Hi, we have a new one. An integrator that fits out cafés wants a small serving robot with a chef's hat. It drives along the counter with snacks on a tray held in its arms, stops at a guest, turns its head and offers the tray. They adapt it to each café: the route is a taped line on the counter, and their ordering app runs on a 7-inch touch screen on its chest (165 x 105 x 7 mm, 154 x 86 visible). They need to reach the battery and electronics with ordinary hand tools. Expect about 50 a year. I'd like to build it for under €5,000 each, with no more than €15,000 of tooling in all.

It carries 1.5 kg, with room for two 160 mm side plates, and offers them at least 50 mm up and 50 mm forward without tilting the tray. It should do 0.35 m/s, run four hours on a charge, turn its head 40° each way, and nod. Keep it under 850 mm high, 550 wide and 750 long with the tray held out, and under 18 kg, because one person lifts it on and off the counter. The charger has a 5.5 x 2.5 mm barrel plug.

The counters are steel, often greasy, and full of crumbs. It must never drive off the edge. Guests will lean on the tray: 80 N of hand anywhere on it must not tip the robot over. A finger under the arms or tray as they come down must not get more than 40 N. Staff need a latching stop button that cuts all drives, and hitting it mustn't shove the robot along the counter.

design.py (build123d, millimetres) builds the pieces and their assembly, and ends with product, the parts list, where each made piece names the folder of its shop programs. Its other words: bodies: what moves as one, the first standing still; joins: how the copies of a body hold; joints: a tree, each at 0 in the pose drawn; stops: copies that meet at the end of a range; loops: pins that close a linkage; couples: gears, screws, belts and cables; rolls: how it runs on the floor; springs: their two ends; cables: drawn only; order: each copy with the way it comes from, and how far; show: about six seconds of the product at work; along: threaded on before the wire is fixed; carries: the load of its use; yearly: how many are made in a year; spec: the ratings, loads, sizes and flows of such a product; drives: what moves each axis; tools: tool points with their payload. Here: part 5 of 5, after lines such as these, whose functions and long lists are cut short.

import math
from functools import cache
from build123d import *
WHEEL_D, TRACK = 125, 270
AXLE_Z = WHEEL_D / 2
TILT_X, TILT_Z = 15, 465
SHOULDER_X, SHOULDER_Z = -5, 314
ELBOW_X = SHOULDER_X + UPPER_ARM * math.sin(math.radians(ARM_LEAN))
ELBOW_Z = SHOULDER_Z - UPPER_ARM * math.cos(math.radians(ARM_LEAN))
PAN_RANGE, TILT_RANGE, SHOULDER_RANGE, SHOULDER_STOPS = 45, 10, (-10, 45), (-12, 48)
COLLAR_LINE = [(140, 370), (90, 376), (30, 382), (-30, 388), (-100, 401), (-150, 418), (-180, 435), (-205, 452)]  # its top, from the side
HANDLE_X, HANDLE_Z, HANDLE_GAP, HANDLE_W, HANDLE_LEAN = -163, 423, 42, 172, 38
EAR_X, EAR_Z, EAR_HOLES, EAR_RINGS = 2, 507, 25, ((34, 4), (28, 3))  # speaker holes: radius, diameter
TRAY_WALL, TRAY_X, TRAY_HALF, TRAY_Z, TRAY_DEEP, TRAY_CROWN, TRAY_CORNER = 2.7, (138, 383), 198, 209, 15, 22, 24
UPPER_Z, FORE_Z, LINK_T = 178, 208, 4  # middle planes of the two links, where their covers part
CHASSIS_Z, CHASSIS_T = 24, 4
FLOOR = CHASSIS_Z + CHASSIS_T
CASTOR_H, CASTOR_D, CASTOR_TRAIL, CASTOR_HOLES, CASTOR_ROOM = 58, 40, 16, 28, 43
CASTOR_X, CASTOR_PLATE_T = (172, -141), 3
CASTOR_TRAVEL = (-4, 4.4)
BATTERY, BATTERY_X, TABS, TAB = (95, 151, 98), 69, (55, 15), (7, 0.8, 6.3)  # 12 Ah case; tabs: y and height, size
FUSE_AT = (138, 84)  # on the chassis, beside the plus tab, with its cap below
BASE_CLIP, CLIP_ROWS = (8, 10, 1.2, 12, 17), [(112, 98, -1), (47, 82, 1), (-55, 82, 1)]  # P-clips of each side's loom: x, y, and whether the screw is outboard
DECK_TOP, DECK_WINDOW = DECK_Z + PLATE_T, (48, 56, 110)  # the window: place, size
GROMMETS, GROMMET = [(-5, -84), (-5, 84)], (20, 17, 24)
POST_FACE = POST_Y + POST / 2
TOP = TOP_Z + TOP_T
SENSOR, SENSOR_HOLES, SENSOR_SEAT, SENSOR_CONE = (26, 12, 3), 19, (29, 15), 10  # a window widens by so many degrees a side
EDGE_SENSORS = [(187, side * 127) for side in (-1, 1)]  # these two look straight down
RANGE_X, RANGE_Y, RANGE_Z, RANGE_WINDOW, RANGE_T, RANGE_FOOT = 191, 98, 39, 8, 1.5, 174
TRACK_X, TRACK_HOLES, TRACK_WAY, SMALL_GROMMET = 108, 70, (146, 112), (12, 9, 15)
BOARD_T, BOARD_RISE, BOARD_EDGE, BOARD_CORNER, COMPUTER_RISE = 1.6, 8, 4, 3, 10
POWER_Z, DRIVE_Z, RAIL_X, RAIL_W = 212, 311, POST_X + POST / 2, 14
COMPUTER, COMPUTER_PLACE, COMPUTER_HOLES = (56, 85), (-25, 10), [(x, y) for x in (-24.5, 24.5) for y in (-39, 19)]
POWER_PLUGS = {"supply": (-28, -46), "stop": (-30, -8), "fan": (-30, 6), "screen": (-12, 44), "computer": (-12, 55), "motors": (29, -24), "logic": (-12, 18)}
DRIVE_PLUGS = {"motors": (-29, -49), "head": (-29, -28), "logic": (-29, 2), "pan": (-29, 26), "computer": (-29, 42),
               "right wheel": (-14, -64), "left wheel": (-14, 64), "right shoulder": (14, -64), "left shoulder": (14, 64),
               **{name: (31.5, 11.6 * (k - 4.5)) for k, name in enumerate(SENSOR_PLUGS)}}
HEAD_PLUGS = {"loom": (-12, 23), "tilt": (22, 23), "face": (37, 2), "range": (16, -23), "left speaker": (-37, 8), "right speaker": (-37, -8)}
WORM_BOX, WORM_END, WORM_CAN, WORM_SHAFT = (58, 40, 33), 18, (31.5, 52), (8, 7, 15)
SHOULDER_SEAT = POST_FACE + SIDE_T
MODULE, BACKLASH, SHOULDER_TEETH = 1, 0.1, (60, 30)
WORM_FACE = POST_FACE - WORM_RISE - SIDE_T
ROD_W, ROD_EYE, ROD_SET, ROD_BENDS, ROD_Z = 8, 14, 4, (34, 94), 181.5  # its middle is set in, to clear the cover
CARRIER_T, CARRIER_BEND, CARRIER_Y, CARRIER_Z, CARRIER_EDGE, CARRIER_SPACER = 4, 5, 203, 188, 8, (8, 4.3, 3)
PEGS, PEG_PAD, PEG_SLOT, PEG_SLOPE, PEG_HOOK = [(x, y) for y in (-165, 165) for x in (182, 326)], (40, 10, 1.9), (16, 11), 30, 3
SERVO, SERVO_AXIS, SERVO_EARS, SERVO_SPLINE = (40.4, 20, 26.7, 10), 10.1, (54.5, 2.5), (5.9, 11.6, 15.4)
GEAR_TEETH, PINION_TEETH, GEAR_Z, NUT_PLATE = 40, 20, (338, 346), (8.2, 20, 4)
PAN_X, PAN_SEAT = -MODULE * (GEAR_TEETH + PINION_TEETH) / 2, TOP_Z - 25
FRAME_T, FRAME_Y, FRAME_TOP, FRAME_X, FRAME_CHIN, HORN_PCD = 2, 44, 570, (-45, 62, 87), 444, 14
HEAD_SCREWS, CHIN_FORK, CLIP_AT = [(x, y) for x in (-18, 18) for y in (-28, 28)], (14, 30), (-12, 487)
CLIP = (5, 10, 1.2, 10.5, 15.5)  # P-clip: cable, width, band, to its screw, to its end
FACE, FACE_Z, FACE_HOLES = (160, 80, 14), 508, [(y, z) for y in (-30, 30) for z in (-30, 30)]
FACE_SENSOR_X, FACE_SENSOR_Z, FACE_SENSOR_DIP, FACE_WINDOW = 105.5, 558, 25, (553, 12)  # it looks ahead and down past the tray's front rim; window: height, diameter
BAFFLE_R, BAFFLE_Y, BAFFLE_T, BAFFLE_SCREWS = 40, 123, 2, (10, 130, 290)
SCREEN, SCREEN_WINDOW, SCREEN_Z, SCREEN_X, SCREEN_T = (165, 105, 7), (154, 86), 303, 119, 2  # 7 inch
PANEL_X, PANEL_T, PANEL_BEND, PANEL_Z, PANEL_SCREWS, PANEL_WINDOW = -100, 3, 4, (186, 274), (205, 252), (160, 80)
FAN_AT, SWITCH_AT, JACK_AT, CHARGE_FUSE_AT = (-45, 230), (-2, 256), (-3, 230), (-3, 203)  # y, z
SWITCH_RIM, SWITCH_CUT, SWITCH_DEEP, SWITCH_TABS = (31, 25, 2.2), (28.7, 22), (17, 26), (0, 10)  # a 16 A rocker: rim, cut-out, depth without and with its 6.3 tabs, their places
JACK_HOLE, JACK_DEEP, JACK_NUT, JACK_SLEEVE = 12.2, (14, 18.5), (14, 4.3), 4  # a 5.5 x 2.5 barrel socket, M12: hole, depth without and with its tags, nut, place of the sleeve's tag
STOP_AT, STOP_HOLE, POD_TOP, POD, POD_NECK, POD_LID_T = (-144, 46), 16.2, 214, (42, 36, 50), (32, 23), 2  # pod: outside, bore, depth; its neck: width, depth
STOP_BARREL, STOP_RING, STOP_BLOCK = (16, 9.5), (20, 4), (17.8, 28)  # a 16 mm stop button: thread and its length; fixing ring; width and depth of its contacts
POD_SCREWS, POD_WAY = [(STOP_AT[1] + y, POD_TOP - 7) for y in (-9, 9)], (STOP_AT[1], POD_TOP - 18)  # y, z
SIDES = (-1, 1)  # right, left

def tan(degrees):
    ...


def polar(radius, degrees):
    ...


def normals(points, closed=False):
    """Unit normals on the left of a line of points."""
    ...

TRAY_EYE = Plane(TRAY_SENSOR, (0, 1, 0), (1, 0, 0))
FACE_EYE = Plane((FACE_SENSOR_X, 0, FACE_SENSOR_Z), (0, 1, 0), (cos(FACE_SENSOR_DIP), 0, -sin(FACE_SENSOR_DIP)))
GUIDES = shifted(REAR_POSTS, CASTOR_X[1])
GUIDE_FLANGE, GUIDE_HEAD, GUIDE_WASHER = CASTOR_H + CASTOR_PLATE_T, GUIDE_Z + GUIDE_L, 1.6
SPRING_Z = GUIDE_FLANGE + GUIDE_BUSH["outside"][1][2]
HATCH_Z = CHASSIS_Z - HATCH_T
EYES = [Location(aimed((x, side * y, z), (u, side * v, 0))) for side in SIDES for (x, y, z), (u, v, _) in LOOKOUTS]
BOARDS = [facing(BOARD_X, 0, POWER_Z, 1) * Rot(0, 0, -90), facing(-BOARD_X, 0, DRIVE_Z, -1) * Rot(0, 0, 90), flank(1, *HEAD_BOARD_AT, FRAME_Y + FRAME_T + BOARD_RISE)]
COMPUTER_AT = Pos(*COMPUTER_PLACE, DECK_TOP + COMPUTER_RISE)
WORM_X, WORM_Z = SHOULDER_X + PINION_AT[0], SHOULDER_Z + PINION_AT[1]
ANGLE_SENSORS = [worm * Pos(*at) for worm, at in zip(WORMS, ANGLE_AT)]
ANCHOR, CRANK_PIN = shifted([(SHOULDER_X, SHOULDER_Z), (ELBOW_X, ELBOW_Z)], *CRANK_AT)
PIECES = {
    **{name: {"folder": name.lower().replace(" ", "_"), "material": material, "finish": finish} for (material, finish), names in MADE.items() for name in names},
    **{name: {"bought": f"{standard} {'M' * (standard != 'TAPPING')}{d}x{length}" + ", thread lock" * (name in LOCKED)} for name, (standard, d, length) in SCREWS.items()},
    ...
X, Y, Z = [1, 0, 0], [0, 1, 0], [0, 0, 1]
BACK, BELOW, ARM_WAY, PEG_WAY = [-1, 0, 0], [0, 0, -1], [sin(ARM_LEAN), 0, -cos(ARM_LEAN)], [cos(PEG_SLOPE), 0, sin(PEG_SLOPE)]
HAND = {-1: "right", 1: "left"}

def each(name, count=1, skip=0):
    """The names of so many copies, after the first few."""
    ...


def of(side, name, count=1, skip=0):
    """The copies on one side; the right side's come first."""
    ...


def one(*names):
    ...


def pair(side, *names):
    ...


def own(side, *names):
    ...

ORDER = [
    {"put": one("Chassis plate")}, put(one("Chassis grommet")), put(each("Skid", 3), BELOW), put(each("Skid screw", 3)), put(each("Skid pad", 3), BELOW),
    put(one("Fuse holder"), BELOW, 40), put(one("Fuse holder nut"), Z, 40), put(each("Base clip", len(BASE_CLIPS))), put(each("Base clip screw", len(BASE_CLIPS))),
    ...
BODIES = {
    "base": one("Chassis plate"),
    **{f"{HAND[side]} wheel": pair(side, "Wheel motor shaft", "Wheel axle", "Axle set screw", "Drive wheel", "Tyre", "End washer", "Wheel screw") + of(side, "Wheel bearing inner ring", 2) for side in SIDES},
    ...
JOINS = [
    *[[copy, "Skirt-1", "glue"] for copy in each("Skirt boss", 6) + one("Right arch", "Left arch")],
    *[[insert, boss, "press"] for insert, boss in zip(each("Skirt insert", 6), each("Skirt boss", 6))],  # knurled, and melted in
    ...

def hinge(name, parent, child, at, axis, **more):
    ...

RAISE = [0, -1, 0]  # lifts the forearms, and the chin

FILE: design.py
JOINTS = [
    *[hinge(f"{HAND[side]} wheel", "base", f"{HAND[side]} wheel", (0, side * TRACK / 2, AXLE_Z), Y) for side in SIDES],
    # The rear castor rises over a bump, and sinks in a dip or when the robot is lifted.
    {"name": "castor spring", "type": "slide", "on": "base", "moves": "castor slide", "at": [CASTOR_X[1], 0, CASTOR_H], "axis": Z, "range": list(CASTOR_TRAVEL), "lifted": True},
    *[hinge(f"{end} swivel", parent, f"{end} castor", (x, 0, CASTOR_H), Z) for end, parent, x in zip(("front", "rear"), ("base", "castor slide"), CASTOR_X)],
    *[hinge(f"{end} castor wheel", f"{end} castor", f"{end} castor wheels", (x - CASTOR_TRAIL, 0, CASTOR_D / 2), Y) for end, x in zip(("front", "rear"), CASTOR_X)],
    hinge("head pan", "base", "neck", (0, 0, TOP), Z, range=[-PAN_RANGE, PAN_RANGE]), hinge("pan servo", "base", "pinion", (PAN_X, 0, GEAR_Z[0]), Z),
    hinge("head tilt", "neck", "head", (TILT_X, 0, TILT_Z), RAISE, range=[-TILT_RANGE, TILT_RANGE]),
    # With the tray on, both shoulders move as one and lift it level, 60 up and 59 forward. They go below 0 only while the tray sensor sees nothing.
    *[hinge(f"{HAND[side]} shoulder", "base", f"{HAND[side]} arm", (SHOULDER_X, side * SHOULDER_SEAT, SHOULDER_Z), RAISE, range=list(SHOULDER_RANGE)) for side in SIDES],
    *[hinge(f"{HAND[side]} elbow", f"{HAND[side]} arm", f"{HAND[side]} forearm", (ELBOW_X, side * FORE_Z, ELBOW_Z), RAISE) for side in SIDES],
    *[hinge(f"{HAND[side]} anchor", "base", f"{HAND[side]} tie rod", (ANCHOR[0], side * ROD_Z, ANCHOR[1]), RAISE) for side in SIDES],
    *[hinge(f"{HAND[side]} worm output", "base", f"{HAND[side]} pinion", (WORM_X, side * POST_FACE, WORM_Z), RAISE) for side in SIDES],
    {"name": "tray", "type": "slide", "on": "right forearm", "moves": "tray", "at": [*PEGS[0], CARRIER_Z], "axis": PEG_WAY, "range": [0, 60], "loose": True}]


def plug(board, at, high=7, along=0):
    """The mouth of a socket on a board."""
    return tuple((board * Pos(at[0], at[1] + along, BOARD_T + high)).position)


def cable(d, colour, *way):
    """A lead along a line of corners, each rounded to 3.5 diameters; a body's name holds for the points after it."""
    body, points = "base", []
    for item in way:
        if isinstance(item, str):
            body = item
        else:
            points.append((body, Vector(item)))
    legs = [b[1] - a[1] for a, b in zip(points, points[1:])]
    through = [(*points[0], legs[0])]
    room = [leg.length * (0.9 if k in (0, len(legs) - 1) else 0.49) for k, leg in enumerate(legs)]
    for k, ((body, corner), before, after) in enumerate(zip(points[1:], legs, legs[1:])):
        reach = min(max(3.5 * d * tan(before.get_angle(after) / 2), 3), *room[k:k + 2])
        through += [(body, corner - before.normalized() * reach, before), (body, corner + after.normalized() * reach, after)]
    through.append((*points[-1], legs[-1]))
    return {"d": d, "finish": f"{colour} rubber", "through": [[body, [round(v, 2) for v in at], [round(v, 3) for v in heading.normalized()]] for body, at, heading in through]}


def upright(socket, z):
    """A socket, and the point plumb over it."""
    return socket, (*socket[:2], z)


# Each side's leads run in one braided sleeve through three clips on the chassis, under the wheel's motor, round a service loop and up through the deck.
CLIP_Z, LOOP_X, LOOP_Z, LOOP_CORNER = FLOOR + BASE_CLIP[2] + BASE_CLIP[0] / 2, -125, 106, 24
LANES = {"motor": (2, 90), "battery": (2.7, 185), "edge": (2.7, 355), "range": (2.7, 298), "track": (2.7, 242)}  # in the sleeve: radius, degrees from outboard


def loom(side, name, skip=0):
    """One lead's way in that sleeve, from before the front clip to above the deck."""
    (front, outer, _), (middle, inner, _), (rear, _, _) = CLIP_ROWS
    (x, y), low, high, corner, (out, up) = GROMMETS[1], CLIP_Z, LOOP_Z, LOOP_CORNER, polar(*LANES[name])
    way = [(front + 12, outer, low), (front - 10, outer, low), (front - 22, outer - 5, low + 4), (middle + 20, inner + 2, low + 4), (middle + 9, inner, low), (rear + 27, inner, low),
           (LOOP_X + corner, inner, low), (LOOP_X, inner, low + corner), (LOOP_X, inner, high - corner), (LOOP_X + corner, inner, high), (x - corner, y, high), (x, y, high + corner), (x, y, 186)]
    return [(u - up * n[0], side * (v + out), w - up * n[1]) for (u, v, w), n in zip(way, normals([point[::2] for point in way]))][skip:]


def power(name, lane, high=7, along=0):
    """From between the shoulder motors, over the upper rail, down to a socket of the power board."""
    x, y, z = plug(BOARDS[0], POWER_PLUGS[name], high, along)
    return (-12, lane, OVER), (110, lane, OVER), (110, y, z), (x, y, z)


def behind(at, depth, y=0, z=0):
    """A point behind a part on the rear panel."""
    return PANEL_X + depth, at[0] + y, at[1] + z


def drive(name, lane, high=7, along=0):
    """Round the outside of a rear post, in one of the loom's lanes, to a socket of the drive board."""
    x, y, z = plug(BOARDS[1], DRIVE_PLUGS[name], high, along)
    out, drop = math.copysign(100 + 4 * (lane % 4), y), 7 * (lane // 4)
    return (-40, out, 250 - drop), (BEHIND, out, z + 4 - lane), (BEHIND - 6 * (abs(y) < 40), y, z), (x, y, z)


def lead(at, length):
    """From behind a sensor module, straight back."""
    return [tuple((at * Pos(0, 0, -depth)).position) for depth in (3, 3 + length)]


def head(name, y=82, rise=0):
    x, mouth, z = plug(BOARDS[2], HEAD_PLUGS[name])
    return (x, y, z + rise), (x, mouth, z + rise)


def side_cables(side):
    hand = HAND[side]
    front, rear = EYES[1 + side:3 + side]
    edge = upright((*EDGE_SENSORS[side > 0], FLOOR + 2 * SENSOR[2]), 44)
    worm_y, worm_z = WORM_FACE - WORM_BOX[2] / 2, WORM_Z + WORM_END - WORM_BOX[0] - WORM_CAN[1] - 3
    return [
        cable(4, "black", (-21, side * 7.5, AXLE_Z), (-42, side * 7.5, AXLE_Z), (-28, side * 48, 44), *loom(side, "motor", 5), *drive(f"{hand} wheel", 0)),
        cable(3, "black", (WORM_X - 6, side * worm_y, worm_z), (-30, side * worm_y, worm_z), (-30, side * 96, 205), *drive(f"{hand} shoulder", 1, along=-4)),
        cable(2, "grey", *lead(ANGLE_SENSORS[side > 0] * Pos(0, 0, -BOARD_T - 3), 10), (-26, side * 48, 280), (-34, side * 58, 215), (-34, side * 96, 208), *drive(f"{hand} shoulder", 1, along=2)),
        cable(2.5, "grey", *edge, (158, side * 104, 44), *loom(side, "edge"), *drive(f"{hand} edge", 2)),
        cable(2.5, "grey", (RANGE_X - 3, side * RANGE_Y, RANGE_Z), (150, side * RANGE_Y, RANGE_Z), *loom(side, "range"), *drive(f"{hand} range", 3)),
        # The leads of the sensors in a torso half hang in loops, so that the half can be set down beside the robot.
        cable(2.5, "grey", *lead(front, 22), (85, side * 116, 268), (55, side * 118, 268), (40, side * 118, 198), *drive(f"{hand} front", 7)),
        cable(2.5, "grey", *lead(rear, 16), (-88, side * 117, 318), (-88, side * 117, 205), (-60, side * 119, 205), (-60, side * 119, 320), *drive(f"{hand} rear", 6)[1:])]


OVER, BEHIND, LOOM_Y = POWER_Z + 50, -104, FRAME_Y + FRAME_T + CLIP[2] + CLIP[0] / 2
TWIN = (("red", -1.25), ("black", 1.25))  # the two wires of a two-way plug
TAB_X, TAB_Z, HEADER = BATTERY_X + BATTERY[0] / 2 + TAB[0], CHASSIS_Z + TABS[1], (COMPUTER_PLACE[0] - 24.5, DECK_TOP + COMPUTER_RISE + BOARD_T + 8.5)
HDMI, USB = (tuple((COMPUTER_AT * Pos(x, y, BOARD_T + z)).position) for x, y, z in ((28.5, -10, 3), (-1, 43.5, 8)))  # each has 40 of room before its mouth
# Rails
#   12.8 V, 15 A: battery, fuse, main switch, XT60 inlet of the power board; 13.7 A at most. The charge socket joins between fuse and switch, through a 3.15 A fuse of its own.
#   12.8 V, 1.5 A: behind a resettable fuse on the power board, for the thin wires of stop button, fan, logic cable and head loom.
#   Motor rail, 12.8 V, 15 A: 8.5 A to the bridges (XT30) and 3.2 A to the servos' stages at most. It passes a transistor and a 30 A relay in series, and the stop
#     button opens both. The relay closes without load; then, after a reset on the screen, the controller lets the transistor raise the rail in 6 ms.
#     The controller measures the rail, and so finds either one stuck. When the relay drops it lays the rail on 1 ohm, which brakes the wheels.
#   6 V, 3 A, twice: a step-down stage on the motor rail for each servo (2.8 A at stall), so that a stop drops them too; each has its own core in the logic cable.
#   5 V, 3 A: step-down stage on the power board for computer and screen; a second one on the head board for face display and amplifier.
#   3.3 V, 0.5 A: made on the drive board and on the head board for controllers, encoders and sensors.
# Drivers and inputs
#   Wheel motors with their encoders: a DRV8871 each (2.9 A) and a timer input, six-way cables through the side grommets.
#   Shoulder motors and angle sensors: a DRV8871 each (1.36 A, which spares gears and freewheel) and an analogue input, two leads in one five-way plug; the worms hold,
#     so there are no brakes. When one arm lags behind its command, both stop.
#   Pan servo: drive board, three-way lead. Tilt servo: head board, three-way lead. The eight-way head loom runs through the neck's spindle to a clip on the head's frame.
#   Six edge and two range sensors: a screened lead, a socket and a channel of the drive board's I2C switch each. Track sensor: its main I2C. Tray sensor: an input of its controller.
#     The face's range sensor: I2C of the head board.
#   Stop button: two wires to the relay's coil. Fan: 12 V from the power board. Speakers: PAM8403 on the head board, two wires each.
#   Sound: the computer's two PWM lines go as logic signals through the drive board and the head loom. The head board squares them up on a supply of their own,
#     and divides and filters them (two poles at 15 kHz) to 1 V peak to peak, which gives 0.8 W a speaker.
# On each board, sockets of different voltages differ in series or in their number of ways.
# Looms are drawn as single cords that end at their sockets, without plugs
CABLES = [
    # The battery's leads end in insulated flag receptacles. The plus lead is sleeved, and reaches the fuse after 75.
    cable(2.5, "red", (TAB_X, TABS[0], TAB_Z), *upright((FUSE_AT[0], TABS[0], TAB_Z), 70), *upright((*FUSE_AT, CHASSIS_Z + 34), 70)[::-1]),
    cable(2.5, "red", (FUSE_AT[0], FUSE_AT[1] + 5, 44), (FUSE_AT[0], FUSE_AT[1] + 16, 44), *loom(1, "battery"), (-40, 30, 206), behind(SWITCH_AT, 52), behind(SWITCH_AT, SWITCH_DEEP[1])),
    cable(2.5, "black", (TAB_X, -TABS[0], TAB_Z), (FUSE_AT[0] + 4, -TABS[0], TAB_Z), (FUSE_AT[0] + 4, -94, TAB_Z), *loom(-1, "battery"), (-40, -26, 196), *power("supply", -26, 16, -3.6)),
    cable(2.5, "red", behind(SWITCH_AT, SWITCH_DEEP[1], -SWITCH_TABS[1]), behind(SWITCH_AT, 52, -SWITCH_TABS[1]), *power("supply", -22, 16, 3.6)),
    cable(1.8, "red", behind(JACK_AT, JACK_DEEP[1]), behind(JACK_AT, 26), behind(CHARGE_FUSE_AT, 26, 0, 5)),
    cable(1.8, "red", behind(CHARGE_FUSE_AT, 34), behind(CHARGE_FUSE_AT, 46), behind(SWITCH_AT, 46, 0, -2), behind(SWITCH_AT, SWITCH_DEEP[1], 0, -2)),
    cable(1.8, "black", behind(JACK_AT, JACK_DEEP[1], JACK_SLEEVE), behind(JACK_AT, 62, JACK_SLEEVE), *power("supply", -24, 16, -5)),
    cable(3, "yellow", (STOP_AT[0] + STOP_BLOCK[0] / 2, *POD_WAY), behind(POD_WAY, 30), behind(POD_WAY, 66, -12, 36), *power("stop", 18)),
    *[cable(1.3, colour, *upright(behind(FAN_AT, 8, u, -25), 190), behind(FAN_AT, 40, u, -40), *power("fan", u - 7, 6, u)) for colour, u in TWIN],
    *[cable(2.5, colour, *drive("motors", lane, 10, 2 * u)[::-1], (-36, 1.3 * u - 15, OVER), *power("motors", 1.3 * u - 15, 10, 2 * u)[1:]) for lane, (colour, u) in enumerate(TWIN[::-1], 4)],
    cable(4.5, "grey", *drive("logic", 4, 10)[::-1], (-36, 10, OVER), *power("logic", 10, 10)[1:]),
    cable(3, "black", *upright((HEADER[0], 22, HEADER[1]), 196), *power("computer", 26, 10)),
    cable(3, "black", power("screen", 0, 10)[-1], *upright((SCREEN_X - 4, POWER_PLUGS["screen"][1], SCREEN_Z - 33), power("screen", 0)[-1][2])[::-1]),
    cable(4, "black", HDMI, (58, *HDMI[1:]), (58, HDMI[1], 285), (SCREEN_X - 8, HDMI[1], 285)),

    cable(3, "black", USB, (USB[0], 104, USB[2]), (USB[0], 104, 200), (92, 104, 215), (92, 32, 285), (SCREEN_X - 8, 32, 285)),
    cable(2.5, "grey", *upright((HEADER[0], 10, HEADER[1]), 190), (-36, 80, 215), *drive("computer", 5, 6)),
    *side_cables(-1), *side_cables(1),
    cable(2.5, "grey", (TRACK_X, TRACK_HOLES / 2 + 9.5, HATCH_Z - 5), (TRACK_X, 104, HATCH_Z - 5), *upright((*TRACK_WAY, CHASSIS_Z - 10), 48),
          *loom(1, "track"), (-34, 70, 225), (-34, -70, 235), *drive("track", 8, 6)),
    cable(2.5, "grey", *lead(Location(TRAY_EYE), 10), (106, 95, 215), (80, 112, 275), (50, 114, 275), (34, 114, 205), *drive("tray", 10, 6)),
    cable(2, "brown", (PAN_X, SERVO_AXIS, PAN_SEAT - 23), (PAN_X, 28, PAN_SEAT - 23), (-34, 40, 250), *drive("pan", 9)),
    cable(5, "black", *drive("head", 9)[::-1], (-34, -20, 244), (0, 0, 272), "neck", (0, 0, 412), (-14, -2, TILT_Z - 15), "head", (-62, 12, CLIP_AT[1]),
          (-62, LOOM_Y, CLIP_AT[1]), (28, LOOM_Y, CLIP_AT[1]), (28, 96, CLIP_AT[1]), *head("loom", 96)),
    cable(2, "brown", "neck", *upright((TILT_X, 3, TILT_Z + SERVO_AXIS), 492), (42, 3, 492), "head", (62, 30, 474), (58, 78, 478), *head("tilt", 78)),
    cable(3, "grey", "head", (FRAME_X[2] - 7, 0, FACE_Z), (56, 0, FACE_Z), (72, 38, FACE_Z + 8), (72, 86, 526), *head("face", 86)),
    cable(2.5, "grey", "head", lead(Location(FACE_EYE), 0)[0], (FRAME_X[2], 0, FACE_SENSOR_Z), (66, 0, FACE_SENSOR_Z), (72, 82, FACE_SENSOR_Z - 4), *head("range")),
    *[cable(1.3, colour, "head", (EAR_X, BAFFLE_Y - 18, EAR_Z + u), (EAR_X, 88 + u, EAR_Z + u), (10, 88 + u, 440), (-50, 88 + u, 450), (-70, 88 + u, 520), *head("left speaker", rise=u))
      for colour, u in TWIN],
    *[cable(1.3, colour, "head", (EAR_X, 18 - BAFFLE_Y, EAR_Z + 8 + u), (EAR_X, -86, EAR_Z + 8 + u), (-62, -70, 530 + u), (-62, 82, 536 + u), *head("right speaker", rise=u)) for colour, u in TWIN]]

product = {
    "name": "Chef hat serving robot",
    "yearly": 50,
    "pieces": PIECES,
    "bodies": BODIES,
    "joins": JOINS,
    "joints": JOINTS,
    "stops": [{"joint": "castor spring", "at": CASTOR_TRAVEL[0], "between": one("Guide bush", "Guide post")},
              {"joint": "castor spring", "at": CASTOR_TRAVEL[1], "between": one("Guide bush", "Spring washer")}],
    "loops": [{"between": [f"{HAND[side]} tie rod", f"{HAND[side]} forearm"], "at": [CRANK_PIN[0], side * ROD_Z, CRANK_PIN[1]], "axis": RAISE} for side in SIDES],
    "springs": [{"copy": copy, "from": ["castor slide", [*at, SPRING_Z]], "to": ["base", [*at, GUIDE_HEAD - GUIDE_WASHER]]} for copy, at in zip(each("Castor spring", 2), GUIDES)],
    "couples": [{"follows": "pan servo", "drive": "head pan", "ratio": -GEAR_TEETH / PINION_TEETH, "between": one("Neck pinion", "Neck gear")},
                *[{"follows": f"{HAND[side]} worm output", "drive": f"{HAND[side]} shoulder", "ratio": -SHOULDER_TEETH[0] / SHOULDER_TEETH[1],
                   "between": pair(side, "Shoulder pinion", "Shoulder gear")} for side in SIDES]],
    "rolls": {"along": X, "wheels": [*[[f"{HAND[side]} wheel", *of(side, "Tyre")] for side in SIDES],
                                     ["front castor wheel", *of(-1, "Castor wheels")], ["rear castor wheel", *of(1, "Castor wheels")]]},
    # Peaks are at the bridges' current limits, or a servo's stall; a servo is rated at a third of that. A spur pair passes on 90 to 95 %.
    "drives": [*[{"joint": f"{HAND[side]} wheel", "by": pair(side, "Wheel motor", "Wheel motor shaft"), "rated": 1.2, "peak": 3, "speed": 360} for side in SIDES],
               {"joint": "head pan", "by": one("Servo", "Servo output"), "rated": 1.9, "peak": 5.7, "speed": 60},
               {"joint": "head tilt", "by": pair(1, "Servo", "Servo output"), "rated": 1.1, "peak": 3.2, "speed": 40},
               *[{"joint": f"{HAND[side]} shoulder", "by": pair(side, "Shoulder motor", "Shoulder motor shaft"), "rated": 6.6, "peak": 7.2, "speed": 30} for side in SIDES]],
    # The tray takes 1.5 kg in all; either shoulder alone holds that much.
    "tools": [{"on": own(side, "tray carrier")[0], "at": [sum(TRAY_X) / 2, side * PEGS[-1][1], CARRIER_Z + CARRIER_T], "payload_kg": 0.75} for side in SIDES],
    "carries": [{"on": one("Tray"), "newtons": 15}],
    "cables": CABLES,
    "order": ORDER,
    "show": [{"move": {"roll": 300}, "seconds": 1},
             {"move": {"head pan": -40, "head tilt": 8}, "seconds": 0.8},
             {"move": {"right shoulder": 40, "left shoulder": 40, "head pan": 0, "head tilt": -10}, "seconds": 1.5},
             {"move": {"head pan": 35, "head tilt": 5}, "seconds": 0.7},
             {"move": {"right shoulder": 0, "left shoulder": 0, "head pan": 0, "head tilt": 0}, "seconds": 1.5},
             {"move": {"roll": 0}, "seconds": 1}],
    "spec": {"grams": 16100, "volts": 12.8, "watts": 35, "run_hours": 4,
             "loads": [{"on": "Collar-1", "newtons": 158, "way": Z, "at": [COLLAR_LINE[-1][0] + 13, 0, HANDLE_Z + 10]}]},  # carried by its handle
}
